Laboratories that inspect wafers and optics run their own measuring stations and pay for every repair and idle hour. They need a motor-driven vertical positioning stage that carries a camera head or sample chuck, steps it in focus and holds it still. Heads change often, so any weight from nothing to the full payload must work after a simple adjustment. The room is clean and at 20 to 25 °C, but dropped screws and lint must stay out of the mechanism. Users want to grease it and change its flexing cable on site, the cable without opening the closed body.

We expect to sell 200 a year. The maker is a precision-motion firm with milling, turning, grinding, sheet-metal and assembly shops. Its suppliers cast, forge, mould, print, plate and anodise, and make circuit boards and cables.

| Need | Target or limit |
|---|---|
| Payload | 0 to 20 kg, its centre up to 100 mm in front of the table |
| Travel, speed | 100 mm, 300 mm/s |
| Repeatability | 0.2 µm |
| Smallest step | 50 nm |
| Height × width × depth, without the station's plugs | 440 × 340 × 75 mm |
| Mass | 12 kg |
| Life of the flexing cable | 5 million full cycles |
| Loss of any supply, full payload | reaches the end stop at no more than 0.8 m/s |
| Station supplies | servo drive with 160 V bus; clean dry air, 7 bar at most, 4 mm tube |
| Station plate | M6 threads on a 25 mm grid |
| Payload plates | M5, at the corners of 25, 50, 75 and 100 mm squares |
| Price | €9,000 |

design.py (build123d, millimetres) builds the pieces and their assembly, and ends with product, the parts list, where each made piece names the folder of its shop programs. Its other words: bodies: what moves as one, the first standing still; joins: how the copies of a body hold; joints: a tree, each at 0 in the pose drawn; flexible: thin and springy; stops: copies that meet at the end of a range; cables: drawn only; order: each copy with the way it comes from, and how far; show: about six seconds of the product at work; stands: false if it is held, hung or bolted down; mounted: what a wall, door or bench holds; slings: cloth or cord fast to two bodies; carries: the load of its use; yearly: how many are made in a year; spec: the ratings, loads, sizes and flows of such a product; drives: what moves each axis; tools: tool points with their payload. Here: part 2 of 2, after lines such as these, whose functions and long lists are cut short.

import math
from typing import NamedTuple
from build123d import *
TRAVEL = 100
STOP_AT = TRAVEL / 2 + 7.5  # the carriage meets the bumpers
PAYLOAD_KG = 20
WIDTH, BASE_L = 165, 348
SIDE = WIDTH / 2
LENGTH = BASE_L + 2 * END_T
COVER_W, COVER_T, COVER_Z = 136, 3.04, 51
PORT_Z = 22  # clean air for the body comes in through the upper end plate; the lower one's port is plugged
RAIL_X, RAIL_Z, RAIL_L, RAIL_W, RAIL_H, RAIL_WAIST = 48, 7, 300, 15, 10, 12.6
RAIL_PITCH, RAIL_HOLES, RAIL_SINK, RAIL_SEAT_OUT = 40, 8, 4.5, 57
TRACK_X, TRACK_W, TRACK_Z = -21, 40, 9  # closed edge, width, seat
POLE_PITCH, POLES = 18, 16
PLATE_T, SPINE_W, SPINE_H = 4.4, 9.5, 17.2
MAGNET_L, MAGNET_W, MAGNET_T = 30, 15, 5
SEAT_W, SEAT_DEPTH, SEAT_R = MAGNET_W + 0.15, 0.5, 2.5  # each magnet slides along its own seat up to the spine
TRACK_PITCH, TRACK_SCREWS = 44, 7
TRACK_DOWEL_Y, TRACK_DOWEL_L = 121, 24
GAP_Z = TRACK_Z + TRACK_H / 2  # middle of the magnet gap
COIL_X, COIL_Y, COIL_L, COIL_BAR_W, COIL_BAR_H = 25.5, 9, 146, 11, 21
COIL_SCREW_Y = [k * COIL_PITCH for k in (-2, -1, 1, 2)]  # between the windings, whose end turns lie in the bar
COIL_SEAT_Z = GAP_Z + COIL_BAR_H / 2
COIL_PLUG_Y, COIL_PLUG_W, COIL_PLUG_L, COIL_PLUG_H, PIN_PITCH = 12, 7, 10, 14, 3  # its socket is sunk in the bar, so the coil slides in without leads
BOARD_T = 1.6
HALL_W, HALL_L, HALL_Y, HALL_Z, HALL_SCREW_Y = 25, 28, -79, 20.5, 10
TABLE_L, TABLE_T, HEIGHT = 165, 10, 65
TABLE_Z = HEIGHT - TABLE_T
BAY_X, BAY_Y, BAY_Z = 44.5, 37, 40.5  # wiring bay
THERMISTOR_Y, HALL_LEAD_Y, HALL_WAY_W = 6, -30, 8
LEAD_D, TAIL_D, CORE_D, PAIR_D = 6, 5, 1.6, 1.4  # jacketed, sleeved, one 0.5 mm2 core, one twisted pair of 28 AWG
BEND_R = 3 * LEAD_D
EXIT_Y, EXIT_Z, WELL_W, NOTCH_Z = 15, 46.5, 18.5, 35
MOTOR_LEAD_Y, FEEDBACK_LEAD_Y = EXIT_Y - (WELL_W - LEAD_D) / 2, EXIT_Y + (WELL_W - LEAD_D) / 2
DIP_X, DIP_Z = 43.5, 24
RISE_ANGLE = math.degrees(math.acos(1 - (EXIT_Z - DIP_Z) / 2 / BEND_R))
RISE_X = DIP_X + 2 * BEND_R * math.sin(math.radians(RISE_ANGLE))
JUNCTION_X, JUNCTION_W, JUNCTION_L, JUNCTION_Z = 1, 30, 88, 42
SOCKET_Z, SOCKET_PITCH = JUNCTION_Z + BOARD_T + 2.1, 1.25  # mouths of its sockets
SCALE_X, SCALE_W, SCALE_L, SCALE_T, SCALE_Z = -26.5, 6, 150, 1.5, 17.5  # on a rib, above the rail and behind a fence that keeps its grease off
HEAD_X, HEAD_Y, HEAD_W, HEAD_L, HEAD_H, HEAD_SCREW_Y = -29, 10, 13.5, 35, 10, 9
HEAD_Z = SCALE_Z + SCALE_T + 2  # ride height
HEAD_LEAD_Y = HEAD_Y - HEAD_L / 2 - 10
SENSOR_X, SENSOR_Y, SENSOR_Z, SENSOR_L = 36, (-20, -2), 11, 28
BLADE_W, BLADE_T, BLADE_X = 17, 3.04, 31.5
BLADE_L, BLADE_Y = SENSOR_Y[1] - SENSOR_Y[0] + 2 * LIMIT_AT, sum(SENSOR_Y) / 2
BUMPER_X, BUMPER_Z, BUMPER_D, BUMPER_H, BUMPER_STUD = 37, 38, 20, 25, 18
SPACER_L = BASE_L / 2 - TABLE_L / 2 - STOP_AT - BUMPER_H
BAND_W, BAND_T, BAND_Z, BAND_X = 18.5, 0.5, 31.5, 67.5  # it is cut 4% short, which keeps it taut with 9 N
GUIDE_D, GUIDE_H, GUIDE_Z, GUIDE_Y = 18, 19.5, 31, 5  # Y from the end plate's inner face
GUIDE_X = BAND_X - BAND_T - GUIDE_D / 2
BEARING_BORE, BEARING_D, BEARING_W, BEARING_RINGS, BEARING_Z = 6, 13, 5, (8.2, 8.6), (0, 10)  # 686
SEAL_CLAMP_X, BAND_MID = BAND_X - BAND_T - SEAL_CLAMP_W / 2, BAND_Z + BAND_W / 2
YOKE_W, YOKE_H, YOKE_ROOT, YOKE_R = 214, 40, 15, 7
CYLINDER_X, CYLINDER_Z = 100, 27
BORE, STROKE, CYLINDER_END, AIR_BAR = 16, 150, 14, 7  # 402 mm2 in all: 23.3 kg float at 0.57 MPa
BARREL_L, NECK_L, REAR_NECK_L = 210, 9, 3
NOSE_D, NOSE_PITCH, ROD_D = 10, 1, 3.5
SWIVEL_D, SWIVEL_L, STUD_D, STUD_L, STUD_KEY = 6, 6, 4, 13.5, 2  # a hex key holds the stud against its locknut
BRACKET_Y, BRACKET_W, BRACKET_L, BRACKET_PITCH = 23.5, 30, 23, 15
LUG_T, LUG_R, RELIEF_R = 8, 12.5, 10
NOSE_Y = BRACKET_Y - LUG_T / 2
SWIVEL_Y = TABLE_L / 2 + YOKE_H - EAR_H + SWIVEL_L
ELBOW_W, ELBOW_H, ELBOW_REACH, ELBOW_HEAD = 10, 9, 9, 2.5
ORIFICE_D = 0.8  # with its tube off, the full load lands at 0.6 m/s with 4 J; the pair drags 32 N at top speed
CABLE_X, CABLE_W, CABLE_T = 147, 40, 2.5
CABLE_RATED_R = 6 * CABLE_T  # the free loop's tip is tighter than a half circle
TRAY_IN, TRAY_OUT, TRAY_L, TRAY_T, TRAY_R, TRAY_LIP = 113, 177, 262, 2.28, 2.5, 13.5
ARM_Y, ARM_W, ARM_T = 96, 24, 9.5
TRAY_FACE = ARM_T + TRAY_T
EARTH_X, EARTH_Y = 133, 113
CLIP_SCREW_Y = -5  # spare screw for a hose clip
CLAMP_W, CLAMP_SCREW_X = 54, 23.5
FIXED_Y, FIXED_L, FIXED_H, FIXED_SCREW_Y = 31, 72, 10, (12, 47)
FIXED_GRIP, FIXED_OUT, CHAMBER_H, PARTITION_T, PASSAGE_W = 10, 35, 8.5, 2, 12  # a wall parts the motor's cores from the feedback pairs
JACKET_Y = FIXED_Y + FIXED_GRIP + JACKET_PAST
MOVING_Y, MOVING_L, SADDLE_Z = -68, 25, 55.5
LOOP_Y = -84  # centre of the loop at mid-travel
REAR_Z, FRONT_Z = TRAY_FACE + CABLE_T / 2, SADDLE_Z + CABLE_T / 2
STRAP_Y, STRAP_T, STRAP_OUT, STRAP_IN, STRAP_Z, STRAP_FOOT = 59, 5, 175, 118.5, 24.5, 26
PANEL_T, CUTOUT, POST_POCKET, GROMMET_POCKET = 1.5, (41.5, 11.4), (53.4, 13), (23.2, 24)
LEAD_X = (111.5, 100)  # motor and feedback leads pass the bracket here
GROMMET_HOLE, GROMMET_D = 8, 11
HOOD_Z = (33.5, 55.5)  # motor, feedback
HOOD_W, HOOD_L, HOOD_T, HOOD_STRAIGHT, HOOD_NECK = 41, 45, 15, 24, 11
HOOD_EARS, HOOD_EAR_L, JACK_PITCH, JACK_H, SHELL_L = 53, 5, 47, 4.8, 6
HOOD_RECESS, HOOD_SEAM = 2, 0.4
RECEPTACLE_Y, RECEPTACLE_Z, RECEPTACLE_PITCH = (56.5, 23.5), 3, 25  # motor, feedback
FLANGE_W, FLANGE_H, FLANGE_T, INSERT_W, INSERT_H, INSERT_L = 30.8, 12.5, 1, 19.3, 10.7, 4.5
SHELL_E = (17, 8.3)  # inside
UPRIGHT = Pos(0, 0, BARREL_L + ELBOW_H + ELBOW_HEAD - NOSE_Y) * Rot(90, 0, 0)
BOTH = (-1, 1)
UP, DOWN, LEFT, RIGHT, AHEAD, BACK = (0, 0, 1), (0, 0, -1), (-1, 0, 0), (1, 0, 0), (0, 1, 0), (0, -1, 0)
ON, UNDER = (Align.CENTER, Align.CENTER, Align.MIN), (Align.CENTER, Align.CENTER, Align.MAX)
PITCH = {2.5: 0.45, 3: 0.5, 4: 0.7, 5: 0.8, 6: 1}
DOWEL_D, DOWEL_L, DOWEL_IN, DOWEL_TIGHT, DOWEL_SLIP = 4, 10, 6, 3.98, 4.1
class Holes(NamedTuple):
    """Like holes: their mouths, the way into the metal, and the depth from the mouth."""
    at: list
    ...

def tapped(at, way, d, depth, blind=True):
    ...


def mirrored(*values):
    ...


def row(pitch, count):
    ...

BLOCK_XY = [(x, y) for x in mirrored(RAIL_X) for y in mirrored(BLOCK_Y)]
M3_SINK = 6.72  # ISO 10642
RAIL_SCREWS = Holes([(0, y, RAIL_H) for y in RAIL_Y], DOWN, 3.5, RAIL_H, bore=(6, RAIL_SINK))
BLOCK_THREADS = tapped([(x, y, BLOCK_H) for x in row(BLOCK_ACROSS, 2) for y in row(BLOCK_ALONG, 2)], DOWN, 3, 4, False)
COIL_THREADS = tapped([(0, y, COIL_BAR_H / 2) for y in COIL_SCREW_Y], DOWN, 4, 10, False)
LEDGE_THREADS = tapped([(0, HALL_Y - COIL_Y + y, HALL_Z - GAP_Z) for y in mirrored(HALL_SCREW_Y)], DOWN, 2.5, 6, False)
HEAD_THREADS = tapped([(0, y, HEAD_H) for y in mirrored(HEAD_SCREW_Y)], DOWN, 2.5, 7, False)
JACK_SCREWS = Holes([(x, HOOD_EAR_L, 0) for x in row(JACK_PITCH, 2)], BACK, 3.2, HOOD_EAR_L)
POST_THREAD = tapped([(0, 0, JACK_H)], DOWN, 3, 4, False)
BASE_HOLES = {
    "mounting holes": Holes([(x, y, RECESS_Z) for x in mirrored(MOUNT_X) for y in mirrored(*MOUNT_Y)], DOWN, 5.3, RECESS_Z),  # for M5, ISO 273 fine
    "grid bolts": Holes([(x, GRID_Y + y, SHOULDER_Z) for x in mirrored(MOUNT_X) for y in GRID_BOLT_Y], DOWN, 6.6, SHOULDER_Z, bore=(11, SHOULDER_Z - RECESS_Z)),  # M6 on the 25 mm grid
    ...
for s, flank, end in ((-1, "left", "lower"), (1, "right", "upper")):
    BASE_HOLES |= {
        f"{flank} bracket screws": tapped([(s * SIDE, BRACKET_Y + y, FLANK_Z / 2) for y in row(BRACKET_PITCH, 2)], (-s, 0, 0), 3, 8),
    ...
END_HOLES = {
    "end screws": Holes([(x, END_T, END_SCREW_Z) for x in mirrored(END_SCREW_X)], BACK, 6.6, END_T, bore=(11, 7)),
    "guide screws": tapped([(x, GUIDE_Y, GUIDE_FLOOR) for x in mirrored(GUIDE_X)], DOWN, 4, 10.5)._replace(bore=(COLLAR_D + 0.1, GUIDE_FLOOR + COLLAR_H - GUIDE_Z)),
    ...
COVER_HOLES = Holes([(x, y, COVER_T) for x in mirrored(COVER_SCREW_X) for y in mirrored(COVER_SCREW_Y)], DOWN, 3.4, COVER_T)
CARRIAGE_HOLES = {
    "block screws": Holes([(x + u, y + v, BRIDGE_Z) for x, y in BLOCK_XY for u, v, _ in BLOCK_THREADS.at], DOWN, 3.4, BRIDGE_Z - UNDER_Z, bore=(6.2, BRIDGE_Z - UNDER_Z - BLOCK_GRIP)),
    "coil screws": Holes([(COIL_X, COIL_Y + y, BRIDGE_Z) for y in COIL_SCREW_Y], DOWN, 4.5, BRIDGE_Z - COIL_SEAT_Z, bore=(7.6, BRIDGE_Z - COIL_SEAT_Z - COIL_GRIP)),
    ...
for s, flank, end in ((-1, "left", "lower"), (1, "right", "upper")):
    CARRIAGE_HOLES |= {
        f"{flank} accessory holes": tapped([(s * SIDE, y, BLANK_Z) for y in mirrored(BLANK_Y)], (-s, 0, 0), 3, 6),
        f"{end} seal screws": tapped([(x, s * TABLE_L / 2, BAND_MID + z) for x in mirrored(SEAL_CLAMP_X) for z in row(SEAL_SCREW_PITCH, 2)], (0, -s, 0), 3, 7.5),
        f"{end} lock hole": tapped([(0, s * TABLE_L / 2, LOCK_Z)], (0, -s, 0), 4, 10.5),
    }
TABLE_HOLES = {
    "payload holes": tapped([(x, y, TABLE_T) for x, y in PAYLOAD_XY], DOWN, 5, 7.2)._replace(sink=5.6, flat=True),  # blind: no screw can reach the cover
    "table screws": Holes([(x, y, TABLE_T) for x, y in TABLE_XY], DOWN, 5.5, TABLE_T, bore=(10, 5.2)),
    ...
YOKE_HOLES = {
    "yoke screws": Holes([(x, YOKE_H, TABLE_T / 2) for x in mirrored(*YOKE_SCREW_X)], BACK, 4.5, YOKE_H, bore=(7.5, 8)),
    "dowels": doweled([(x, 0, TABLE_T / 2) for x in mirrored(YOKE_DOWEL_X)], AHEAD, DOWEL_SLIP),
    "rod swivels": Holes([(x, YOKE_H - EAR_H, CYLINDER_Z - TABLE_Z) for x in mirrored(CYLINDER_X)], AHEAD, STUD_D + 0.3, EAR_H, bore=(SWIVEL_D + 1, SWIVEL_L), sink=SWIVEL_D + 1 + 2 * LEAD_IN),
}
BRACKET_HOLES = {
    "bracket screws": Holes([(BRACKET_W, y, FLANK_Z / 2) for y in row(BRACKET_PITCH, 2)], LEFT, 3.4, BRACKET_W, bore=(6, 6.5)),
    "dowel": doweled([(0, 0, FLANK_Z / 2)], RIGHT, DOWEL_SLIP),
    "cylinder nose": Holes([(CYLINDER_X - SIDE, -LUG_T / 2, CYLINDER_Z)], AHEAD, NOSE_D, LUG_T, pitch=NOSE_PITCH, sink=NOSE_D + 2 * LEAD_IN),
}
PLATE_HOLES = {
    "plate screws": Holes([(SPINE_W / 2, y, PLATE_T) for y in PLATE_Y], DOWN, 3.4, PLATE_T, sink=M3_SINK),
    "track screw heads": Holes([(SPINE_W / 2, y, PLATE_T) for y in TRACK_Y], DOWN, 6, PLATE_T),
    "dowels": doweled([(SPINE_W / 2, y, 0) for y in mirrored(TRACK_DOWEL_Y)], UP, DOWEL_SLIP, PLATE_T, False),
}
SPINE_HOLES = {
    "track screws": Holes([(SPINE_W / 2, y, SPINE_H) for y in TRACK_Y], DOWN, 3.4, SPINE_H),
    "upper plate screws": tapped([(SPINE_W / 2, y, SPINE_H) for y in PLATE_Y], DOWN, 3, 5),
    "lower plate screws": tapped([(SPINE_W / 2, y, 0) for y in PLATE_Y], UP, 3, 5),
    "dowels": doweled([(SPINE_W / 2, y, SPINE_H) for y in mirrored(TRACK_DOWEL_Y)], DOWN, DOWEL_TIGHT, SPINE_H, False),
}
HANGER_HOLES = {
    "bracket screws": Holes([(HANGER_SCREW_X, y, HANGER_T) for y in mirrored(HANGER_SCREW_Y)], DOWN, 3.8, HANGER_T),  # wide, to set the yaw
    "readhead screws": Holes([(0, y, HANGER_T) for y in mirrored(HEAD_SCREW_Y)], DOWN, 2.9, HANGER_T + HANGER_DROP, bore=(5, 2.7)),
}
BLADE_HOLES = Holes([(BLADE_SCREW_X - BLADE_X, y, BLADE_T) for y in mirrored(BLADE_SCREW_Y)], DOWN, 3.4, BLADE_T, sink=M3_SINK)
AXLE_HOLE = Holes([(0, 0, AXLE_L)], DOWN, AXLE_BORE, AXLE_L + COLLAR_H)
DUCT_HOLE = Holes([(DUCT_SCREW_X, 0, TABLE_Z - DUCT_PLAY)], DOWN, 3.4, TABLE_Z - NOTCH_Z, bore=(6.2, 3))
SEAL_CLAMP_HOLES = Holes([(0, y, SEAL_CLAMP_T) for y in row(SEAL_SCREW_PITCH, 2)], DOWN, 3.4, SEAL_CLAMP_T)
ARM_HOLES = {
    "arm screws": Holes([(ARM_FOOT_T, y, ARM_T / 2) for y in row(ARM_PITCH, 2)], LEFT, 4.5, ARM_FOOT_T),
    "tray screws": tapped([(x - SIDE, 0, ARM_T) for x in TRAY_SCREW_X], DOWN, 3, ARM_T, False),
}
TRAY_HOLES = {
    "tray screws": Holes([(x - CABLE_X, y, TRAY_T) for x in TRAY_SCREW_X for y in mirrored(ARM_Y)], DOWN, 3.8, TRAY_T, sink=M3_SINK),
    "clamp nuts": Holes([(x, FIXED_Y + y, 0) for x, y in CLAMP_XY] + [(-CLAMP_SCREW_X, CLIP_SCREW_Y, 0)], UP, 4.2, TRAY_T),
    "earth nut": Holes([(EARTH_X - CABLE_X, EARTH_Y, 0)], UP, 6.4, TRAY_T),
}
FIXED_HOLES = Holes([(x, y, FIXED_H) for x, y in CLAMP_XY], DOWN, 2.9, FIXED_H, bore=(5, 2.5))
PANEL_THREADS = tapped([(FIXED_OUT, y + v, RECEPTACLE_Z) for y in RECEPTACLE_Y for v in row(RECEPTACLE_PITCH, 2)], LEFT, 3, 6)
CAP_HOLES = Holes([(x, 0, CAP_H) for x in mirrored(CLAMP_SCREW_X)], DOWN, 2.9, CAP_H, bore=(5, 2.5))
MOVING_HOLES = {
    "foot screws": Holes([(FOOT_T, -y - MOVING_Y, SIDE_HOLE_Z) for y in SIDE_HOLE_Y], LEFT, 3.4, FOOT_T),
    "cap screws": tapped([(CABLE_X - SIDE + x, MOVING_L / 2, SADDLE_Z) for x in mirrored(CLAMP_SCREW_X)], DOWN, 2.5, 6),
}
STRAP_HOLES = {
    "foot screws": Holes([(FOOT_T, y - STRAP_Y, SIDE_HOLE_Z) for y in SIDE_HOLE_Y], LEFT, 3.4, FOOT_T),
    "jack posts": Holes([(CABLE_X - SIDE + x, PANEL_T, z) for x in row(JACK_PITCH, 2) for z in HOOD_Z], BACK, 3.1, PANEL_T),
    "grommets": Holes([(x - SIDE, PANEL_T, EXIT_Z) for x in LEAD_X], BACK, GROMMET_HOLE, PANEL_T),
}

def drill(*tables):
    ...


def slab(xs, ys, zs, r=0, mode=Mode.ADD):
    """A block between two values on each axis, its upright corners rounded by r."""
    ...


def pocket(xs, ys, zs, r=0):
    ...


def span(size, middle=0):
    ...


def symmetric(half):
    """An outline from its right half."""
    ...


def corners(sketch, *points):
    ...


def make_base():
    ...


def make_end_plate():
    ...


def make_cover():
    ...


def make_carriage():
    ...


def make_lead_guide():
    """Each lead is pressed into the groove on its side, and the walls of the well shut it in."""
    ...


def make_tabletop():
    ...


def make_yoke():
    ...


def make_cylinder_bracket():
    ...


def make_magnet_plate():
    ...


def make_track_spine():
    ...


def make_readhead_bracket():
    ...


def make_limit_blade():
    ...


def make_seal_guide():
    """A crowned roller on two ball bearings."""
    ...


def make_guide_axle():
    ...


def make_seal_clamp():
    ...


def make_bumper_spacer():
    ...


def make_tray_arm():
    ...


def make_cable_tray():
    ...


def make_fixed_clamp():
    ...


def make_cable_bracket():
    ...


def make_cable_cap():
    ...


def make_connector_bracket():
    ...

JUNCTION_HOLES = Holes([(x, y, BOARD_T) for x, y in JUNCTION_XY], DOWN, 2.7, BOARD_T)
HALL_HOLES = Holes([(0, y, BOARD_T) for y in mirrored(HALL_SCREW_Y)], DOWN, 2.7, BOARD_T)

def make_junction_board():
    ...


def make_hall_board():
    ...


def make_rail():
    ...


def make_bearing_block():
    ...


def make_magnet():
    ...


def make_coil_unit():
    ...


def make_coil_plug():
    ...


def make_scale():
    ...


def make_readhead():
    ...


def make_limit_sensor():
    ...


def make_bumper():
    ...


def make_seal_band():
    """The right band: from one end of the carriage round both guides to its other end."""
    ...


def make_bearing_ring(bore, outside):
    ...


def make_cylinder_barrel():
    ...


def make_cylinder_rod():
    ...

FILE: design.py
def make_air_elbow():
    with BuildPart() as elbow:
        slab(span(ELBOW_W), span(ELBOW_W), (-ELBOW_H, -0.5), 1)
        Cylinder(4, 0.5, align=UNDER)  # sealing washer
        with BuildSketch(Plane.XY.offset(-ELBOW_H)):
            RegularPolygon(3.5, 6, major_radius=False)
        extrude(amount=-ELBOW_HEAD)
        Cylinder(2.5, 4, align=ON)
        with Locations(Location((0, 0, -ELBOW_H / 2), (0, 90, 0))):
            Cylinder(3.9, ELBOW_REACH, align=ON)
            Cylinder(1.25, ELBOW_REACH, align=ON, mode=Mode.SUBTRACT)
        with Locations(Location((ELBOW_REACH, 0, -ELBOW_H / 2), (0, 90, 0))):
            Cylinder(2.05, 6.5, align=UNDER, mode=Mode.SUBTRACT)  # for 4 mm tube
        with Locations((0, 0, 4)):
            Cylinder(ORIFICE_D / 2, 1, align=UNDER, mode=Mode.SUBTRACT)
        with Locations((0, 0, 3)):
            Cylinder(1.4, ELBOW_H + 1, align=UNDER, mode=Mode.SUBTRACT)
    return elbow.part


def hood():
    """A die-cast D-sub hood; it mates on y = 0 and its lead leaves toward +y."""
    w, n = HOOD_W / 2, HOOD_NECK / 2
    waist = (n + 1, HOOD_L - 8)
    with BuildPart(mode=Mode.PRIVATE) as shell:
        with BuildSketch() as outline:
            Polygon(*symmetric([(w, 0), (w, HOOD_STRAIGHT), waist, (n, HOOD_L)]), align=None)
            fillet(corners(outline, *symmetric([waist])), 14)
            fillet(corners(outline, *symmetric([(w, HOOD_STRAIGHT)])), 5)
        extrude(amount=HOOD_T / 2, both=True)
        rims = shell.edges().group_by(Axis.Z)
        fillet([e for e in rims[0] + rims[-1] if 0.1 < e.center().Y < HOOD_L - 0.1], 1.2)
        with BuildSketch():  # seam between the two halves
            Rectangle(HOOD_EARS, 3 * HOOD_L)
            offset(outline.sketch, -HOOD_SEAM, mode=Mode.SUBTRACT)
        extrude(amount=HOOD_SEAM / 2, both=True, mode=Mode.SUBTRACT)
        for s in BOTH:
            pocket((s * (w - HOOD_RECESS), s * w), (HOOD_EAR_L, HOOD_STRAIGHT - 3), span(HOOD_T - 4))  # room for the screw's driver
        with BuildSketch(Plane.XZ):
            RectangleRounded(HOOD_EARS, HOOD_T - 3, 3)
        extrude(amount=-HOOD_EAR_L)
        with BuildSketch():
            Polygon(*symmetric([(w - 3.5, HOOD_EAR_L), (w - 3.5, HOOD_STRAIGHT - 1), (n - 2, waist[1])]), align=None)
        extrude(amount=HOOD_T / 2 - 1.5, both=True, mode=Mode.SUBTRACT)
        drill(Holes([(0, HOOD_L, 0)], BACK, LEAD_D + 0.4, HOOD_L - HOOD_STRAIGHT))
    return shell.part


def d_shell(w, h):
    with BuildSketch(Plane.XZ, mode=Mode.PRIVATE) as shape:
        Trapezoid(w, h, 80)
        fillet(shape.vertices(), 2.6)
    return shape.sketch


def make_hooded_socket():
    with BuildPart() as socket:
        add(hood())
        extrude(d_shell(38.4, 7.9), SHELL_L)
        drill(JACK_SCREWS)
    return socket.part


def make_hooded_plug():
    with BuildPart() as plug:
        add(hood())
        extrude(d_shell(40, 9.3), SHELL_L)
        extrude(d_shell(39, 8.3), SHELL_L, mode=Mode.SUBTRACT)
        drill(JACK_SCREWS)
    return plug.part


def make_jack_post(length):
    with BuildPart() as post:
        with BuildSketch():
            RegularPolygon(4.75 / 2, 6, major_radius=False)
        extrude(amount=JACK_H)
        Cylinder(1.5, length, align=UNDER)
        drill(POST_THREAD)
    return post.part


def make_receptacle_shell():
    """A panel D-sub's shell; its flange lies on y = 0 and it mates toward -y."""
    with BuildPart() as shell:
        extrude(d_shell(SHELL_E[0] + 1, SHELL_E[1] + 1), FLANGE_T + SHELL_L)
        with BuildSketch(Plane.XZ):
            RectangleRounded(FLANGE_W, FLANGE_H, 1)
            with GridLocations(RECEPTACLE_PITCH, 1, 2, 1):
                Circle(1.6, mode=Mode.SUBTRACT)
        extrude(amount=FLANGE_T)
        extrude(d_shell(*SHELL_E), FLANGE_T + SHELL_L, mode=Mode.SUBTRACT)
    return shell.part


def make_receptacle(rows, pitch, row_pitch):
    """The insulator in that shell, with its pins."""
    with BuildPart() as receptacle:
        extrude(d_shell(INSERT_W, INSERT_H), -INSERT_L)
        extrude(d_shell(*SHELL_E), FLANGE_T)
        with BuildSketch(Plane.XZ):
            with Locations(*[(x, z) for count, z in zip(rows, row(row_pitch, len(rows))) for x in row(pitch, count)]):
                Circle(0.5)
        extrude(amount=SHELL_L)
    return receptacle.part


def make_flat_cable():
    """Two pods in one jacket, each one layer in its own screen: the motor cores on the left, the feedback pairs on the right."""
    with BuildPart() as jacket:
        with BuildLine(Plane.YZ) as way:
            Line((JACKET_Y, REAR_Z), (LOOP_Y, REAR_Z))
            ThreePointArc((LOOP_Y, REAR_Z), (LOOP_Y - (FRONT_Z - REAR_Z) / 2, (FRONT_Z + REAR_Z) / 2), (LOOP_Y, FRONT_Z))
            Line((LOOP_Y, FRONT_Z), (MOVING_Y + MOVING_L, FRONT_Z))
        with BuildSketch(Plane.XZ.offset(-JACKET_Y)):
            with Locations((0, REAR_Z)):
                Rectangle(CABLE_T, CABLE_T / 2)
                with GridLocations(CABLE_W / 2, 1, 2, 1):
                    SlotOverall(CABLE_W / 2, CABLE_T)
        sweep(path=way.wire())
    return jacket.part


def make_grommet():
    with BuildPart() as grommet:
        with Locations((0, 0, 0.75), (0, 0, -2.25)):
            Cylinder(GROMMET_D / 2, 1.5)
        fillet(grommet.edges().filter_by(GeomType.CIRCLE), 0.6)
        Cylinder(GROMMET_HOLE / 2, PANEL_T, align=UNDER)
        Hole(LEAD_D / 2)
    return grommet.part


def shank_and_socket(d, length, top, key, deep):
    with Locations((0, 0, 0.12 * d - length)):
        Cylinder(d / 2, length - 0.12 * d, align=ON)
        Cone(0.38 * d, d / 2, 0.12 * d, align=UNDER)
    with BuildSketch(Plane.XY.offset(top), mode=Mode.PRIVATE) as socket:
        RegularPolygon(key / 2, 6, major_radius=False)
    extrude(socket.sketch, -deep, mode=Mode.SUBTRACT)


def make_cap_screw(d, length):
    head, key = {2.5: (4.5, 2), 3: (5.5, 2.5), 4: (7, 3), 5: (8.5, 4), 6: (10, 5)}[d]
    with BuildPart() as screw:
        Cylinder(head / 2, d, align=ON)
        chamfer(screw.edges().sort_by(Axis.Z)[-1], d / 10)
        shank_and_socket(d, length, d, key, 0.55 * d)
    return screw.part


def make_button_screw(length):
    with BuildPart() as screw:
        with BuildSketch(Plane.XZ):
            with BuildLine():
                Polyline((1.15, 1.65), (0, 1.65), (0, 0), (2.85, 0), (2.85, 0.25))
                RadiusArc((1.15, 1.65), (2.85, 0.25), 3)
            make_face()
        revolve()
        shank_and_socket(3, length, 1.65, 2, 1.1)
    return screw.part


def make_countersunk_screw(length):
    with BuildPart() as screw:
        Cone(1.5, M3_SINK / 2, M3_SINK / 2 - 1.5, align=UNDER)
        shank_and_socket(3, length, 0, 2, 1.3)
    return screw.part


def make_set_screw(d, length):
    with BuildPart() as screw:
        shank_and_socket(d, length, 0, d / 2, 0.39 * length)
    return screw.part


def make_dowel(length=DOWEL_L):
    with BuildPart() as pin:
        Cylinder(DOWEL_D / 2, length, align=ON)
        chamfer(pin.edges().filter_by(GeomType.CIRCLE), 0.4)
    return pin.part


def make_nut(d, flats, height, collar=0):
    with BuildPart() as nut:
        with BuildSketch():
            RegularPolygon(flats / 2, 6, major_radius=False)
        extrude(amount=height)
        if collar:
            with Locations((0, 0, height)):
                Cone(0.47 * flats, 0.4 * flats, collar, align=ON)
        Hole(d / 2)
    return nut.part


def make_clinch_nut(d, shank, body, height):
    with BuildPart() as nut:
        Cylinder(body / 2, height, align=ON)
        Cylinder(shank / 2, 0.9, align=UNDER)
        Hole(d / 2)
    return nut.part


# Places, as the stage lies on the bench
HALF_TURNS = [Rot(0, 0, 180), Rot(0, 0, 0)]  # left or lower, then right or upper
AT_ENDS = [turn * Pos(0, BASE_L / 2, 0) for turn in HALF_TURNS]
AT_PORT = Pos(0, LENGTH / 2, PORT_Z) * Rot(90, 0, 0) * HALF_TURNS[0]
AT_COVER = Pos(0, 0, COVER_Z)
AT_RAILS = [Pos(x, 0, RAIL_Z) for x in mirrored(RAIL_X)]
AT_SPINE = Pos(TRACK_X, 0, TRACK_Z + PLATE_T)
AT_PLATES = [AT_SPINE * Rot(180, 0, 0), AT_SPINE * Pos(0, 0, SPINE_H)]
AT_MAGNETS = [p * Pos(SPINE_W + MAGNET_L / 2, y, SEAT_DEPTH) for p in AT_PLATES for y in row(POLE_PITCH, POLES)]  # north and south in turn
AT_HALL = Pos(COIL_X, HALL_Y, HALL_Z)
AT_JUNCTION = Pos(JUNCTION_X, 0, JUNCTION_Z)
AT_HANGER = Pos(HEAD_X, HEAD_Y, BAY_Z)
AT_BLADE = Pos(BLADE_X, BLADE_Y, RAIL_Z)
AT_SPACERS = END_HOLES["bumper studs"].seats(*AT_ENDS)
AT_GUIDES = [Pos(x, y, GUIDE_Z) for x in mirrored(GUIDE_X) for y in mirrored(BASE_L / 2 + GUIDE_Y)]
AT_BEARINGS = [p * Pos(0, 0, z) for p in AT_GUIDES for z in BEARING_Z]
AT_SEAL_CLAMPS = [turn * Pos(x, TABLE_L / 2 + BAND_T, BAND_MID) * Rot(-90, 0, 0) for turn in HALF_TURNS for x in mirrored(SEAL_CLAMP_X)]
AT_TABLE = Pos(0, 0, TABLE_Z)
AT_YOKE = Pos(0, TABLE_L / 2, TABLE_Z)
AT_BRACKETS = [Pos(0, BRACKET_Y, 0) * turn * Pos(SIDE, 0, 0) for turn in HALF_TURNS]
AT_CYLINDERS = [Pos(x, 0, CYLINDER_Z) * Rot(-90, 0, 0) * turn for x, turn in zip(mirrored(CYLINDER_X), reversed(HALF_TURNS))]
AT_ARMS = [Pos(SIDE, y, 0) for y in mirrored(ARM_Y)]
AT_TRAY = Pos(CABLE_X, 0, ARM_T)
AT_FIXED = Pos(CABLE_X, FIXED_Y, TRAY_FACE)
AT_MOVING = Pos(SIDE, MOVING_Y, 0)
AT_CAP = Pos(CABLE_X, MOVING_Y + MOVING_L / 2, SADDLE_Z)
AT_STRAP = Pos(SIDE, STRAP_Y, 0)
PLUG_Y = STRAP_Y + PANEL_T + JACK_H
AT_SOCKETS = [Pos(CABLE_X, STRAP_Y, z) * Rot(0, 0, 180) for z in HOOD_Z]
AT_PLUGS = [Pos(CABLE_X, PLUG_Y, z) for z in HOOD_Z]
AT_RECEPTACLES = [AT_FIXED * Pos(FIXED_OUT, y, RECEPTACLE_Z) * Rot(0, 0, 90) for y in RECEPTACLE_Y]
AT_DUCT = Pos(0, EXIT_Y, 0)


def stood(piece, places):
    return [UPRIGHT * place * piece for place in places]


def raised(places, by):
    return [place * Pos(0, 0, by) for place in places]


def dowels(*tables):
    return [place for h in tables for place in h.mouths(DOWEL_IN)]


if __name__ == "__main__":
    dowel, socket, plug = make_dowel(), make_hooded_socket(), make_hooded_plug()
    assembly = Compound(children=[
        UPRIGHT * make_base(),  # Base-1
        *stood(make_end_plate(), AT_ENDS),  # End plate
        *stood(make_cap_screw(6, 20), END_HOLES["end screws"].seats(*AT_ENDS)),  # End screw
        *stood(dowel, dowels(BASE_HOLES["lower end dowels"], BASE_HOLES["upper end dowels"])),  # End dowel
        *stood(make_set_screw(6, 6), END_HOLES["lock plug"].seats(*AT_ENDS)),  # Lock plug
        UPRIGHT * END_HOLES["air port"].seats(AT_ENDS[0])[0] * make_set_screw(5, 6),  # Port plug-1
        UPRIGHT * AT_COVER * make_cover(),  # Cover-1
        *stood(make_button_screw(8), COVER_HOLES.seats(AT_COVER)),  # Cover screw
        *stood(make_rail(), AT_RAILS),  # Rail
        *stood(make_cap_screw(3, 12), RAIL_SCREWS.seats(*AT_RAILS)),  # Rail screw
        *stood(make_bearing_block(), [Pos(x, y, RAIL_Z) for x, y in BLOCK_XY]),  # Bearing block
        UPRIGHT * AT_SPINE * make_track_spine(),  # Track spine-1
        *stood(make_dowel(TRACK_DOWEL_L), raised(SPINE_HOLES["dowels"].seats(AT_SPINE), -(SPINE_H + TRACK_DOWEL_L) / 2)),  # Track dowel
        *stood(make_magnet_plate(), AT_PLATES),  # Magnet plate
        *stood(make_magnet(), AT_MAGNETS),  # Magnet
        *stood(make_countersunk_screw(8), PLATE_HOLES["plate screws"].seats(*AT_PLATES)),  # Plate screw
        *stood(make_cap_screw(3, 30), SPINE_HOLES["track screws"].seats(AT_SPINE)),  # Track screw
        UPRIGHT * Pos(SCALE_X, HEAD_Y, SCALE_Z) * make_scale(),  # Scale-1
        UPRIGHT * AT_BLADE * make_limit_blade(),  # Limit blade-1
        *stood(make_countersunk_screw(8), BLADE_HOLES.seats(AT_BLADE)),  # Blade screw
        *stood(make_bumper_spacer(), AT_SPACERS),  # Bumper spacer
        *stood(make_bumper(), raised(AT_SPACERS, SPACER_L)),  # Bumper
        *stood(make_seal_band(), raised(HALF_TURNS, BAND_Z)),  # Seal band
        *stood(make_seal_clamp(), AT_SEAL_CLAMPS),  # Seal clamp
        *stood(make_cap_screw(3, 10), SEAL_CLAMP_HOLES.seats(*AT_SEAL_CLAMPS)),  # Seal screw
        UPRIGHT * make_carriage(),  # Carriage-1
        *stood(make_cap_screw(3, 16), CARRIAGE_HOLES["block screws"].seats()),  # Block screw
        *stood(make_set_screw(3, 4), CARRIAGE_HOLES["left accessory holes"].seats() + CARRIAGE_HOLES["right accessory holes"].seats()),  # Blanking screw
        UPRIGHT * Pos(COIL_X, COIL_Y, GAP_Z) * make_coil_unit(),  # Coil unit-1
        *stood(make_cap_screw(4, 12), CARRIAGE_HOLES["coil screws"].seats()),  # Coil screw
        UPRIGHT * Pos(COIL_X, COIL_PLUG_Y, COIL_SEAT_Z) * make_coil_plug(),  # Coil plug-1
        UPRIGHT * AT_HALL * make_hall_board(),  # Hall board-1
        *stood(make_cap_screw(2.5, 6), HALL_HOLES.seats(AT_HALL)),  # Hall screw
        UPRIGHT * AT_JUNCTION * make_junction_board(),  # Junction board-1
        *stood(make_cap_screw(2.5, 6), JUNCTION_HOLES.seats(AT_JUNCTION)),  # Board screw
        UPRIGHT * AT_HANGER * make_readhead_bracket(),  # Readhead bracket-1
        UPRIGHT * Pos(HEAD_X, HEAD_Y, HEAD_Z) * make_readhead(),  # Readhead-1
        *stood(make_cap_screw(2.5, 16), HANGER_HOLES["readhead screws"].seats(AT_HANGER)),  # Readhead screw
        *stood(make_cap_screw(3, 10), HANGER_HOLES["bracket screws"].seats(AT_HANGER)),  # Readhead bracket screw
        *stood(make_limit_sensor(), [Pos(SENSOR_X, y, SENSOR_Z) for y in SENSOR_Y]),  # Limit sensor
        *stood(make_nut(5, 8, 2.5), CARRIAGE_HOLES["limit sensors"].seats()),  # Sensor nut
        *stood(make_seal_guide(), AT_GUIDES),  # Seal guide
        *stood(make_bearing_ring(BEARING_BORE, BEARING_RINGS[0]), AT_BEARINGS),  # Guide bearing inner ring
        *stood(make_bearing_ring(BEARING_RINGS[1], BEARING_D), AT_BEARINGS),  # Guide bearing outer ring
        *stood(make_guide_axle(), AT_GUIDES),  # Guide axle
        *stood(make_cap_screw(4, 25), AXLE_HOLE.seats(*AT_GUIDES)),  # Guide screw
        UPRIGHT * AT_TABLE * make_tabletop(),  # Tabletop-1
        *stood(make_cap_screw(5, 16), TABLE_HOLES["table screws"].seats(AT_TABLE)),  # Table screw
        *stood(dowel, dowels(CARRIAGE_HOLES["table dowels"])),  # Table dowel
        UPRIGHT * AT_YOKE * make_yoke(),  # Yoke-1
        *stood(make_cap_screw(4, 40), YOKE_HOLES["yoke screws"].seats(AT_YOKE)),  # Yoke screw
        *stood(dowel, [AT_TABLE * place for place in dowels(TABLE_HOLES["yoke dowels"])]),  # Yoke dowel
        *stood(make_cylinder_bracket(), AT_BRACKETS),  # Cylinder bracket
        *stood(make_cap_screw(3, 30), BRACKET_HOLES["bracket screws"].seats(*AT_BRACKETS)),  # Bracket screw
        *stood(dowel, dowels(BASE_HOLES["left bracket dowel"], BASE_HOLES["right bracket dowel"])),  # Bracket dowel
        *stood(make_cylinder_barrel(), raised(AT_CYLINDERS, NOSE_Y)),  # Cylinder barrel
        *stood(make_cylinder_rod(), raised(AT_CYLINDERS, SWIVEL_Y)),  # Cylinder rod
        *stood(make_nut(STUD_D, 7, 3.2, 1.8), raised(AT_CYLINDERS, TABLE_L / 2 + YOKE_H)),  # Rod nut
        *stood(make_air_elbow(), [*raised(AT_CYLINDERS, NOSE_Y - BARREL_L), AT_PORT]),  # Air elbow
        *stood(make_tray_arm(), AT_ARMS),  # Tray arm
        *stood(make_cap_screw(4, 16), ARM_HOLES["arm screws"].seats(*AT_ARMS)),  # Arm screw
        UPRIGHT * AT_TRAY * make_cable_tray(),  # Cable tray-1
        *stood(make_countersunk_screw(8), TRAY_HOLES["tray screws"].seats(AT_TRAY)),  # Tray screw
        *stood(make_clinch_nut(2.5, 4.2, 6.3, 1.5), TRAY_HOLES["clamp nuts"].seats(AT_TRAY)),  # Clamp nut
        *stood(make_clinch_nut(5, 6.4, 8.7, 2), TRAY_HOLES["earth nut"].seats(AT_TRAY)),  # Earth nut
        *stood(make_cap_screw(5, 8), [Pos(EARTH_X, EARTH_Y, TRAY_FACE), *BASE_HOLES["earth screw"].seats()]),  # Earth screw
        UPRIGHT * AT_TRAY * Pos(-CLAMP_SCREW_X, CLIP_SCREW_Y, TRAY_T) * make_cap_screw(2.5, 5),  # Clip screw-1
        UPRIGHT * Pos(CABLE_X, 0, 0) * make_flat_cable(),  # Flat cable-1
        UPRIGHT * AT_FIXED * make_fixed_clamp(),  # Fixed clamp-1
        *stood(make_cap_screw(2.5, 12), FIXED_HOLES.seats(AT_FIXED)),  # Clamp screw
        UPRIGHT * AT_RECEPTACLES[0] * make_receptacle((5, 4), 2.77, 2.84),  # Motor receptacle-1
        UPRIGHT * AT_RECEPTACLES[1] * make_receptacle((5, 5, 5), 2.29, 1.98),  # Feedback receptacle-1
        UPRIGHT * AT_RECEPTACLES[0] * make_receptacle_shell(),  # Motor receptacle shell-1
        UPRIGHT * AT_RECEPTACLES[1] * make_receptacle_shell(),  # Feedback receptacle shell-1
        *stood(make_jack_post(6), raised(PANEL_THREADS.seats(AT_FIXED), FLANGE_T)),  # Panel post
        UPRIGHT * AT_MOVING * make_cable_bracket(),  # Cable bracket-1
        UPRIGHT * AT_CAP * make_cable_cap(),  # Cable cap-1
        *stood(make_cap_screw(2.5, 12), CAP_HOLES.seats(AT_CAP)),  # Cap screw
        UPRIGHT * AT_STRAP * make_connector_bracket(),  # Connector bracket-1
        *stood(make_cap_screw(3, 10), MOVING_HOLES["foot screws"].seats(AT_MOVING) + STRAP_HOLES["foot screws"].seats(AT_STRAP)),  # Foot screw
        UPRIGHT * AT_SOCKETS[0] * socket,  # Motor socket-1
        UPRIGHT * AT_SOCKETS[1] * socket,  # Feedback socket-1
        UPRIGHT * AT_PLUGS[0] * plug,  # Motor plug-1
        UPRIGHT * AT_PLUGS[1] * plug,  # Feedback plug-1
        *stood(make_jack_post(9), [p * Pos(x, -PANEL_T, 0) * Rot(90, 0, 0) for p in AT_SOCKETS for x in row(JACK_PITCH, 2)]),  # Jack post
        *stood(make_nut(3, 5.5, 2.4), JACK_SCREWS.seats(*AT_SOCKETS)),  # Post nut
        *stood(make_cap_screw(3, 8), JACK_SCREWS.seats(*AT_PLUGS)),  # Plug screw
        UPRIGHT * AT_DUCT * make_lead_guide(),  # Lead guide-1
        *stood(make_cap_screw(3, 25), DUCT_HOLE.seats(AT_DUCT)),  # Lead guide screw
        *stood(make_grommet(), STRAP_HOLES["grommets"].seats(AT_STRAP)),  # Grommet
    ])


# The product, upright
def point(x, y, z):
    return [round(v, 3) for v in (UPRIGHT * Pos(x, y, z)).position]


def heading(way):
    return [way[0], -way[2], way[1]]


def copies(name, last, first=1):
    return [f"{name}-{k}" for k in range(first, last + 1)]


def put(names, way=UP, travel=80):
    return {"put": [names] if isinstance(names, str) else names, "from": heading(way), "travel": travel}


def group(name, steps, way=UP, travel=80):
    return [{"group": name, "steps": steps}, put("@" + name, way, travel)]


def made(folder, material, finish="#4a4b4e anodised aluminium"):
    return {"folder": folder, "material": material, "finish": finish}


def stud(d, pitch, start, end):
    return {"male": True, "d": d, "pitch": pitch, "from": [0, 0, start], "to": [0, 0, end]}


def run(body, *stations):
    return [[body, point(*at), heading(way)] for at, way in stations]


def lead(d, *stations):
    return {"d": d, "finish": "black rubber", "through": run("carriage", *stations)}


def arch(start, end, way):
    """Stations of a half turn that leaves start along way."""
    chord = Vector(end) - Vector(start)
    return [(start, way), (Vector(start) + chord / 2 + Vector(way) * chord.length / 2, tuple(chord.normalized())), (end, tuple(-Vector(way)))]


BOARD_LEFT, BOARD_RIGHT = span(JUNCTION_W, JUNCTION_X)
CORE_R, PAIRS = 6, 8  # bend of the bare cores; pairs in the feedback lead
RISER_X, PLUG_TOP = DIP_X - CORE_R, COIL_SEAT_Z + COIL_PLUG_H / 2

def tails(pod, count, d, y, z):
    """The two ends of one pod's cores: bare to its receptacle in the fixed clamp, and sleeved to its socket on the carriage."""
    fixed = [run("frame", ((CABLE_X + pod - v, JACKET_Y, REAR_Z), AHEAD),
                 ((CABLE_X + pod + CABLE_W / 4, FIXED_Y + y + v, TRAY_FACE + RECEPTACLE_Z), RIGHT),
                 ((CABLE_X + FIXED_OUT - INSERT_L, FIXED_Y + y + v, TRAY_FACE + RECEPTACLE_Z), RIGHT)) for v in row(d, count)]
    moving = run("carriage", ((CABLE_X + pod, MOVING_Y + MOVING_L, FRONT_Z), AHEAD), ((CABLE_X, STRAP_Y - HOOD_L, z), AHEAD), ((CABLE_X, STRAP_Y - HOOD_EAR_L, z), AHEAD))
    return [{"d": TAIL_D if way is moving else d, "finish": "white plastic", "through": way} for way in (*fixed, moving)]


def to_plug(y, x, z):
    """A jacketed lead: through the lead guide and the connector bracket's grommet, and over into a plug's hood."""
    top = PLUG_Y + HOOD_L
    slant = (math.cos(math.radians(RISE_ANGLE)), 0, math.sin(math.radians(RISE_ANGLE)))
    return lead(LEAD_D, ((DIP_X, y, DIP_Z), RIGHT), (((DIP_X + RISE_X) / 2, y, (DIP_Z + EXIT_Z) / 2), slant), ((RISE_X, y, EXIT_Z), RIGHT),
                ((x - BEND_R, y, EXIT_Z), RIGHT), ((x, y + BEND_R, EXIT_Z), AHEAD), ((x, STRAP_Y + STRAP_T, EXIT_Z), AHEAD),
                *arch((CABLE_X - 2 * BEND_R, top, max(z, EXIT_Z)), (CABLE_X, top, z), AHEAD), ((CABLE_X, PLUG_Y + HOOD_EAR_L, z), BACK))


def riser(y, u):
    """A bare core from the jacket's end up the well; u is its place across the bend."""
    return [((DIP_X, y, DIP_Z + u), LEFT), ((RISER_X + u, y, DIP_Z + CORE_R), UP), ((RISER_X + u, y, PLUG_TOP), UP)]


def motor_core(u, v):
    *rising, (top, _) = riser(MOTOR_LEAD_Y + v * CORE_D, u * CORE_D)
    return lead(CORE_D, *rising, *arch(top, (COIL_X - u * PIN_PITCH, COIL_PLUG_Y + (v + 0.5) * PIN_PITCH, PLUG_TOP), UP))


def feedback_pair(u, v):
    return lead(PAIR_D, *riser(FEEDBACK_LEAD_Y + v * PAIR_D, u * PAIR_D), ((RISER_X - CORE_R, FEEDBACK_LEAD_Y + v * PAIR_D, SOCKET_Z + u * PAIR_D), LEFT),
                ((BOARD_RIGHT, FEEDBACK_LEAD_Y + (2 * v + u) * 2 * SOCKET_PITCH, SOCKET_Z), LEFT))


GUIDE_SET = "profile rail miniature 15, 300 long, with two preloaded carriages of 4.61 kN"
CYLINDER = "low-friction air cylinder 16 x 150, single-acting, honed tube, graphite piston, ball swivels, 121 N at 6 bar"
# Screws are stainless A4-80. All but the earth and plug screws are set with medium threadlocker, as are the bumpers and cylinder noses.
SCREWS = {
    "End screw": "ISO4762 M6x20", "Cover screw": "ISO7380 M3x8", "Rail screw": "ISO4762 M3x12", "Plate screw": "ISO10642 M3x8",
    "Track screw": "ISO4762 M3x30", "Blade screw": "ISO10642 M3x8", "Seal screw": "ISO4762 M3x10", "Lock plug": "ISO4026 M6x6", "Port plug": "ISO4026 M5x6",
    "Block screw": "ISO4762 M3x16", "Blanking screw": "ISO4026 M3x4", "Coil screw": "ISO4762 M4x12", "Hall screw": "ISO4762 M2.5x6",
    "Board screw": "ISO4762 M2.5x6", "Readhead screw": "ISO4762 M2.5x16", "Readhead bracket screw": "ISO4762 M3x10", "Clip screw": "ISO4762 M2.5x5",
    "Guide screw": "ISO4762 M4x25", "Table screw": "ISO4762 M5x16", "Yoke screw": "ISO4762 M4x40", "Bracket screw": "ISO4762 M3x30",
    "Arm screw": "ISO4762 M4x16", "Tray screw": "ISO10642 M3x8", "Earth screw": "ISO4762 M5x8", "Clamp screw": "ISO4762 M2.5x12",
    "Cap screw": "ISO4762 M2.5x12", "Foot screw": "ISO4762 M3x10", "Plug screw": "ISO4762 M3x8", "Lead guide screw": "ISO4762 M3x25",
    "Sensor nut": "ISO4035 M5x0.5", "Rod nut": "ISO10511 M4", "Post nut": "ISO4032 M3", "Clamp nut": "CLINCH M2.5", "Earth nut": "CLINCH M5",
    **dict.fromkeys(["End dowel", "Table dowel", "Yoke dowel", "Bracket dowel"], f"ISO2338 {DOWEL_D}x{DOWEL_L}"), "Track dowel": f"ISO2338 {DOWEL_D}x{TRACK_DOWEL_L}",
}
HOOD = {"material": "zinc", "finish": "nickel", "grams": 45}
RECEPTACLES = {"Motor receptacle": "D-sub 9 panel connector, metal shell, 300 V, 5 A a pin", "Feedback receptacle": "D-sub 15 high-density panel connector, metal shell, 2 A"}
GUIDES = dict(enumerate(AT_GUIDES, 1))

product = {
    "name": "Counterbalanced linear-motor Z stage",
    "yearly": 200,
    "pieces": {
        "Base": made("base", "aluminium 7075-T6"),
        "End plate": made("end_plate", "aluminium 6061-T6"),
        "Cover": made("cover", "aluminium 5052-H32"),
        "Carriage": made("carriage", "aluminium 7075-T6") | {"threads": CARRIAGE_HOLES["limit sensors"].threads()},
        "Tabletop": made("tabletop", "aluminium 7075-T6") | {"threads": TABLE_HOLES["payload holes"].threads()},
        "Yoke": made("yoke", "aluminium 7075-T6"),
        "Cylinder bracket": made("cylinder_bracket", "aluminium 6061-T6"),
        "Magnet plate": made("magnet_plate", "mild steel S235", "nickel"),
        "Track spine": made("track_spine", "mild steel S235", "nickel"),
        "Readhead bracket": made("readhead_bracket", "aluminium 6061-T6"),
        "Limit blade": made("limit_blade", "mild steel S235", "zinc steel"),
        "Seal guide": made("seal_guide", "aluminium 6061-T6", "aluminium"),
        "Guide axle": made("guide_axle", "stainless steel 303", "stainless steel"),
        "Seal clamp": made("seal_clamp", "mild steel S235", "zinc steel"),
        "Bumper spacer": made("bumper_spacer", "aluminium 6061-T6"),
        "Tray arm": made("tray_arm", "aluminium 6061-T6"),
        "Cable tray": made("cable_tray", "aluminium 5052-H32"),
        "Fixed clamp": made("fixed_clamp", "aluminium 6061-T6"),
        "Cable bracket": made("cable_bracket", "aluminium 7075-T6"),
        "Cable cap": made("cable_cap", "aluminium 6061-T6"),
        "Connector bracket": made("connector_bracket", "aluminium 7075-T6"),
        "Lead guide": made("lead_guide", "PA12", "black plastic"),
        "Junction board": made("junction_board", "FR4", "green plastic"),
        "Hall board": made("hall_board", "FR4", "green plastic"),
        "Rail": {"bought": GUIDE_SET, "material": "bearing steel", "finish": "ground steel", "grams": 318},
        "Bearing block": {"bought": GUIDE_SET, "material": "bearing steel", "finish": "ground steel", "grams": 59, "threads": BLOCK_THREADS.threads()},
        "Magnet": {"bought": "NdFeB block magnet N48H 30 x 15 x 5", "material": "NdFeB", "finish": "nickel", "grams": 17},
        "Coil unit": {"bought": "ironless linear motor coil unit, three-phase 160 V, 28 N/A, 2.5 A, 10 A peak, with thermistor", "material": "copper and epoxy on an aluminium bar",
                      "finish": "copper", "grams": 270, "threads": COIL_THREADS.threads() + LEDGE_THREADS.threads()},
        "Coil plug": {"bought": "keyed latching plug connector, 6 poles at 3 mm, 600 V, 10 A", "material": "PA6", "finish": "black plastic", "grams": 1.5},
        "Scale": {"bought": "glass encoder scale 150 x 6 x 1.5, 20 um period, index mark", "material": "glass", "finish": "gold", "grams": 3.5},
        "Readhead": {"bought": "optical linear encoder readhead, 1 Vpp, 5 V 250 mA", "material": "aluminium", "finish": "aluminium", "grams": 12, "threads": HEAD_THREADS.threads()},
        "Limit sensor": {"bought": "inductive proximity sensor M5x0.5, range 1.5 mm, NPN, 5 V 10 mA", "material": "stainless steel", "finish": "stainless steel", "grams": 4,
                         "threads": [stud(5, 0.5, 0, SENSOR_L)]},
        "Bumper": {"bought": "urethane bumper 20 x 25, 80 Shore A, with M6 x 18 stud", "material": "rubber", "finish": "black rubber", "grams": 17, "threads": [stud(6, 1, 0, -BUMPER_STUD)]},
        "Seal band": {"bought": "elastic polyurethane flat belt 18.5 x 0.5, cut to length", "material": "TPU", "finish": "#dcdcda plastic", "grams": 7, "flexible": True},
        "Guide bearing inner ring": {"bought": "BEARING 686"},
        "Guide bearing outer ring": {"bought": "BEARING 686"},
        "Cylinder barrel": {"bought": CYLINDER, "material": "stainless steel 304", "finish": "polished stainless steel", "grams": 120,
                            "threads": [stud(NOSE_D, NOSE_PITCH, 0, LUG_T), *tapped([(0, 0, -BARREL_L)], UP, 5, 6).threads()]},
        "Cylinder rod": {"bought": CYLINDER, "material": "stainless steel 304", "finish": "polished stainless steel", "grams": 25, "threads": [stud(STUD_D, PITCH[STUD_D], 0, STUD_L)]},
        "Air elbow": {"bought": "banjo elbow M5 for 4 mm tube, 10 bar", "material": "brass", "finish": "nickel", "grams": 8, "threads": [stud(5, 0.8, 0, 4)]},
        "Motor socket": {"bought": "D-sub 9W4 socket connector, 20 A, in a die-cast hood", **HOOD},
        "Feedback socket": {"bought": "D-sub 25 socket connector in a die-cast hood", **HOOD},
        "Motor plug": {"bought": "D-sub 9W4 plug connector, 20 A, in a die-cast hood", **HOOD},
        "Feedback plug": {"bought": "D-sub 25 plug connector in a die-cast hood", **HOOD},
        "Jack post": {"bought": "D-sub jack post M3", "material": "steel", "finish": "nickel", "grams": 1, "threads": [stud(3, 0.5, 0, -9), *POST_THREAD.threads()]},
        "Panel post": {"bought": "D-sub jack post M3, short", "material": "steel", "finish": "nickel", "grams": 1, "threads": [stud(3, 0.5, 0, -6), *POST_THREAD.threads()]},
        **{name: {"bought": unit, "material": "PBT-GF30", "finish": "black plastic", "grams": 3} for name, unit in RECEPTACLES.items()},
        **{f"{name} shell": {"bought": unit, "material": "steel", "finish": "nickel", "grams": 4} for name, unit in RECEPTACLES.items()},
        "Flat cable": {"bought": f"high-flex flat cable {CABLE_W} x {CABLE_T}, shielded, 4 x 0.5 mm2 and 8 pairs of 28 AWG in one layer, dynamic bend radius {CABLE_RATED_R:g} mm for 5 million cycles",
                       "material": "silicone", "finish": "white plastic", "grams": 45, "flexible": True},
        "Grommet": {"bought": "rubber grommet for an 8 mm hole, 8 x 6, 1.5 mm panel", "material": "rubber", "finish": "black rubber", "grams": 0.3, "flexible": True},
        **{name: {"bought": size, "finish": "stainless steel"} for name, size in SCREWS.items()},
    },
    "bodies": {
        "frame": ["Base-1"],
        "carriage": [c for name, count in {
            "Carriage": 1, "Bearing block": 4, "Block screw": 16, "Blanking screw": 4, "Coil unit": 1, "Coil screw": len(COIL_SCREW_Y), "Hall board": 1, "Hall screw": 2,
            "Junction board": 1, "Board screw": 4, "Readhead bracket": 1, "Readhead": 1, "Readhead screw": 2, "Readhead bracket screw": 2,
            "Limit sensor": 2, "Sensor nut": 2, "Seal clamp": 4, "Seal screw": 8, "Tabletop": 1, "Table screw": 10, "Table dowel": 2,
            "Yoke": 1, "Yoke screw": 4, "Yoke dowel": 2, "Cylinder rod": 2, "Rod nut": 2, "Cable bracket": 1, "Cable cap": 1, "Cap screw": 2,
            "Connector bracket": 1, "Foot screw": 4, "Motor socket": 1, "Feedback socket": 1, "Motor plug": 1, "Feedback plug": 1, "Jack post": 4,
            "Plug screw": 4, "Post nut": 4, "Coil plug": 1, "Lead guide": 1, "Lead guide screw": 1, "Grommet": 2}.items() for c in copies(name, count)],
        **{f"guide {k}": [f"Seal guide-{k}", *copies("Guide bearing outer ring", 2 * k, 2 * k - 1)] for k in GUIDES},
    },
    "joins": [
        *[[c, f"Magnet plate-{k // POLES + 1}", "glue"] for k, c in enumerate(copies("Magnet", 2 * POLES))],
        ["Scale-1", "Base-1", "glue"],
        ["Coil plug-1", "Coil unit-1", "snap"],
        *[[c, "Track spine-1", "press"] for c in copies("Track dowel", 2)],
        *[[c, f"Seal guide-{k}", "press"] for k in GUIDES for c in copies("Guide bearing outer ring", 2 * k, 2 * k - 1)],
        *[[c, "Base-1", "press"] for c in copies("End dowel", 4) + copies("Bracket dowel", 2)],
        *[[c, "Carriage-1", "press"] for c in copies("Table dowel", 2)],
        *[[c, "Tabletop-1", "press"] for c in copies("Yoke dowel", 2)],
        *[[c, "Cable tray-1", "press"] for c in copies("Clamp nut", 5) + ["Earth nut-1"]],
    ],
    # The range is from bumper to bumper; the drive keeps to TRAVEL. The guides are idlers that their bands turn.
    "joints": [{"name": "Z", "type": "slide", "on": "frame", "moves": "carriage", "at": point(0, 0, GAP_Z), "axis": heading(AHEAD), "range": [-STOP_AT, STOP_AT]},
               *[{"name": f"guide {k}", "type": "hinge", "on": "frame", "moves": f"guide {k}", "at": point(*p.position), "axis": heading(UP)} for k, p in GUIDES.items()]],
    "stops": [{"joint": "Z", "at": -STOP_AT, "between": ["Carriage-1", "Bumper-1"]}, {"joint": "Z", "at": STOP_AT, "between": ["Carriage-1", "Bumper-3"]}],
    # The air in the two cylinders carries the weight, which leaves the motor's rated force for 3 m/s2 at full load.
    "drives": [{"joint": "Z", "by": ["Magnet-8", "Coil unit-1"], "rated": 70, "peak": 280, "speed": 300, "brake": False}],
    "tools": [{"on": "Tabletop-1", "at": point(0, 0, HEIGHT), "payload_kg": PAYLOAD_KG}],
    # The flat cable's loop rolls along the tray, and the bands run round their guides; neither holds the carriage back
    "slings": [["Flat cable-1", "frame", "carriage"], *[[c, "frame", "carriage"] for c in copies("Seal band", 2)]],
    # Supplies, all from the servo drive and air kit of the machine:
    #   Three phases from a 160 V bus, 2.5 A, 10 A for a second, fused in the drive (4 x 0.5 mm2 with earth):
    #     motor receptacle (two pins a phase, three for earth), flat cable, motor socket and plug, motor lead, coil plug, coil unit.
    #   Earth: that core earths the carriage through the coil's bare seat; base and tray each take the machine's earth lead on their own screw.
    #   Screens: the motor's and the feedback's each run on through the metal shells of their own connectors.
    #   5 V, 0.3 A: feedback receptacle, flat cable, feedback socket and plug, feedback lead, junction board J1. From the board:
    #     J2 readhead (sine, cosine, index), J3 Hall board, J4 upper and J5 lower limit sensor, J6 thermistor; each has its own input at the drive.
    #   Air, 0.08 to 0.57 MPa, 4 L/min: check valve, regulator and reservoir of the kit, whose two tubes push into the cylinders' elbows.
    #   Clean air for the body: a branch ahead of the check valve, with its own throttle, to the elbow on the upper end plate.
    # The stop button halts the axis, then cuts the motor and leaves the air on. On low pressure the drive stays on: it lowers the load
    # onto the bumpers in half a second (229 N of its 280 N), and only then cuts the motor. If the power fails too, the elbows' orifices slow the fall. There is no brake.
    "cables": [
        *tails(-CABLE_W / 4, 4, CORE_D, RECEPTACLE_Y[0], HOOD_Z[0]),
        *tails(CABLE_W / 4, PAIRS, PAIR_D, RECEPTACLE_Y[1], HOOD_Z[1]),
        to_plug(MOTOR_LEAD_Y, LEAD_X[0], HOOD_Z[0]),
        to_plug(FEEDBACK_LEAD_Y, LEAD_X[1], HOOD_Z[1]),
        *[motor_core(u, v) for u in row(1, 2) for v in row(1, 2)],
        *[feedback_pair(u, v) for u in row(1, 2) for v in row(1, PAIRS // 2)],
        lead(3, ((HEAD_X, HEAD_Y - HEAD_L / 2, HEAD_Z + HEAD_H / 2), BACK), ((HEAD_X, HEAD_LEAD_Y, SOCKET_Z - 10), UP),
             ((HEAD_X + 10, HEAD_LEAD_Y, SOCKET_Z), RIGHT), ((BOARD_LEFT, HEAD_LEAD_Y, SOCKET_Z), RIGHT)),
        lead(2.2, ((COIL_X, HALL_Y, HALL_Z + BOARD_T + 4.3), UP), ((COIL_X, HALL_Y, SOCKET_Z - 7), UP), ((COIL_X, HALL_Y + 7, SOCKET_Z), AHEAD),
             ((COIL_X, HALL_LEAD_Y + BOARD_RIGHT - COIL_X, SOCKET_Z), AHEAD), ((BOARD_RIGHT, HALL_LEAD_Y, SOCKET_Z), LEFT)),
        *[lead(2, ((SENSOR_X, y, SENSOR_Z + SENSOR_L), UP), ((SENSOR_X - 7, y, SOCKET_Z), LEFT), ((BOARD_RIGHT, y, SOCKET_Z), LEFT)) for y in SENSOR_Y],
        lead(PAIR_D, ((COIL_X, COIL_PLUG_Y - PIN_PITCH, PLUG_TOP), UP), ((BOARD_RIGHT, THERMISTOR_Y, SOCKET_Z), LEFT)),
    ],
    "order": [
        {"put": ["Base-1"]},
        put(copies("End dowel", 2), BACK), put(copies("End dowel", 4, 3), AHEAD), put("Bracket dowel-1", LEFT), put("Bracket dowel-2", RIGHT),
        put(copies("Rail", 2)), put(copies("Rail screw", 2 * RAIL_HOLES)),
        put("Scale-1"), put("Limit blade-1"), put(copies("Blade screw", 2)),
        # The channel is screwed together empty; a brass blade then pushes each magnet in along its seat
        *group("magnet track", [{"put": ["Track spine-1"]}, put(copies("Track dowel", 2)), put("Magnet plate-1", DOWN), put(copies("Plate screw", 6), DOWN),
                                put("Magnet plate-2"), put(copies("Plate screw", 12, 7)), put(copies("Magnet", 2 * POLES), RIGHT)]),
        put(copies("Track screw", TRACK_SCREWS)),
        put(["Bearing block-1", "Bearing block-3"], BACK, 160), put(["Bearing block-2", "Bearing block-4"], AHEAD, 160),
        *group("carriage body", [{"put": ["Carriage-1"]}, put(copies("Table dowel", 2)), put(copies("Blanking screw", 2), LEFT), put(copies("Blanking screw", 4, 3), RIGHT)]),
        put(copies("Block screw", 16)),
        *group("coil", [{"put": ["Coil unit-1"]}, put("Hall board-1"), put(copies("Hall screw", 2))], BACK, 280),
        put(copies("Coil screw", len(COIL_SCREW_Y))),
        *group("readhead", [{"put": ["Readhead-1"]}, put("Readhead bracket-1"), put(copies("Readhead screw", 2))]),
        put(copies("Readhead bracket screw", 2)),
        put(copies("Limit sensor", 2)), put(copies("Sensor nut", 2)),
        put("Junction board-1"), put(copies("Board screw", 4)),
        # Both leads come finished, with their plugs, and lie in the lead guide as it goes in
        put("Lead guide-1"), put("Lead guide screw-1"), put("Coil plug-1"),
        put(copies("Seal band", 2)),
        *[step for k, port, out, inward in ((1, "Port plug-1", BACK, AHEAD), (2, "Air elbow-3", AHEAD, BACK)) for step in (
            put(copies("Seal clamp", 2 * k, 2 * k - 1)), put(copies("Seal screw", 4 * k, 4 * k - 3), out, 20),
            *group(f"end {k}", [{"put": [f"End plate-{k}"]}, put(f"Lock plug-{k}", out), put(port, out), put(copies("Bumper spacer", 2 * k, 2 * k - 1), inward),
                                put(copies("Bumper", 2 * k, 2 * k - 1), inward)], out),
            put(copies("End screw", 2 * k, 2 * k - 1), out))],
        # Each guide is set into its band's loop and stretches it, until the axle's collar drops into its seat
        *[step for k in GUIDES for step in group(f"roller {k}", [
            {"put": [f"Seal guide-{k}"]},
            *[put([f"Guide bearing inner ring-{n}", f"Guide bearing outer ring-{n}"], way) for n, way in ((2 * k - 1, DOWN), (2 * k, UP))],
            put(f"Guide axle-{k}", DOWN)])],
        put(copies("Guide screw", 4)),
        put("Cover-1"), put(copies("Cover screw", 4)),
        *group("table", [{"put": ["Tabletop-1"]}, put(copies("Yoke dowel", 2), AHEAD), put("Yoke-1", AHEAD), put(copies("Yoke screw", 4), AHEAD)]),
        put(copies("Table screw", 10)),
        *[step for k, out in ((1, LEFT), (2, RIGHT)) for step in (
            put(f"Cylinder bracket-{k}", out), put(copies("Bracket screw", 2 * k, 2 * k - 1), out),
            put([f"Cylinder barrel-{k}", f"Cylinder rod-{k}"], BACK, 340), put(f"Air elbow-{k}", BACK))],
        put(copies("Rod nut", 2), AHEAD),
        put(copies("Tray arm", 2), RIGHT), put(copies("Arm screw", 4), RIGHT, 110),
        *group("tray", [{"put": ["Cable tray-1"]}, put(copies("Clamp nut", 5) + ["Earth nut-1"], DOWN)]),
        put(copies("Tray screw", 4) + ["Earth screw-1", "Clip screw-1"]), put("Earth screw-2", RIGHT, 110),
        put("Cable bracket-1"), put(copies("Foot screw", 2), RIGHT, 110),
        put("Flat cable-1", RIGHT),
        *group("fixed end", [{"put": ["Fixed clamp-1"]}, *[put([f"{name}-1", f"{name} shell-1"], DOWN) for name in RECEPTACLES], put(copies("Panel post", 4), RIGHT)]),
        put(copies("Clamp screw", 4)), put("Cable cap-1"), put(copies("Cap screw", 2)),
        *group("connector panel", [{"put": ["Connector bracket-1"]}, put(copies("Grommet", 2), AHEAD)]),
        put(copies("Foot screw", 4, 3), RIGHT, 110),
        put(["Motor socket-1", "Feedback socket-1"], BACK, 20), put(copies("Jack post", 4), AHEAD), put(copies("Post nut", 4), BACK, 8),
        put(["Motor plug-1", "Feedback plug-1"], AHEAD), put(copies("Plug screw", 4), AHEAD),
    ],
    "show": [{"move": {"Z": TRAVEL / 2}, "seconds": 1.2}, {"move": {"Z": -TRAVEL / 2}, "seconds": 1.8},
             *[{"move": {"Z": z}, "seconds": 0.6} for z in (-TRAVEL / 4, 0, TRAVEL / 4)], {"move": {"Z": 0}, "seconds": 1.2}],
    "carries": [{"on": ["Tabletop-1"], "newtons": round(PAYLOAD_KG * 9.81)}],
    "stands": False,
    "mounted": ["Base-1"],
    "spec": {
        "grams": 10000,
        "volts": 160,
        "mates": [["Tabletop-1", "M5"]],
        "loads": [{"in": c, "bar": AIR_BAR} for c in copies("Cylinder barrel", 2)],
    },
}
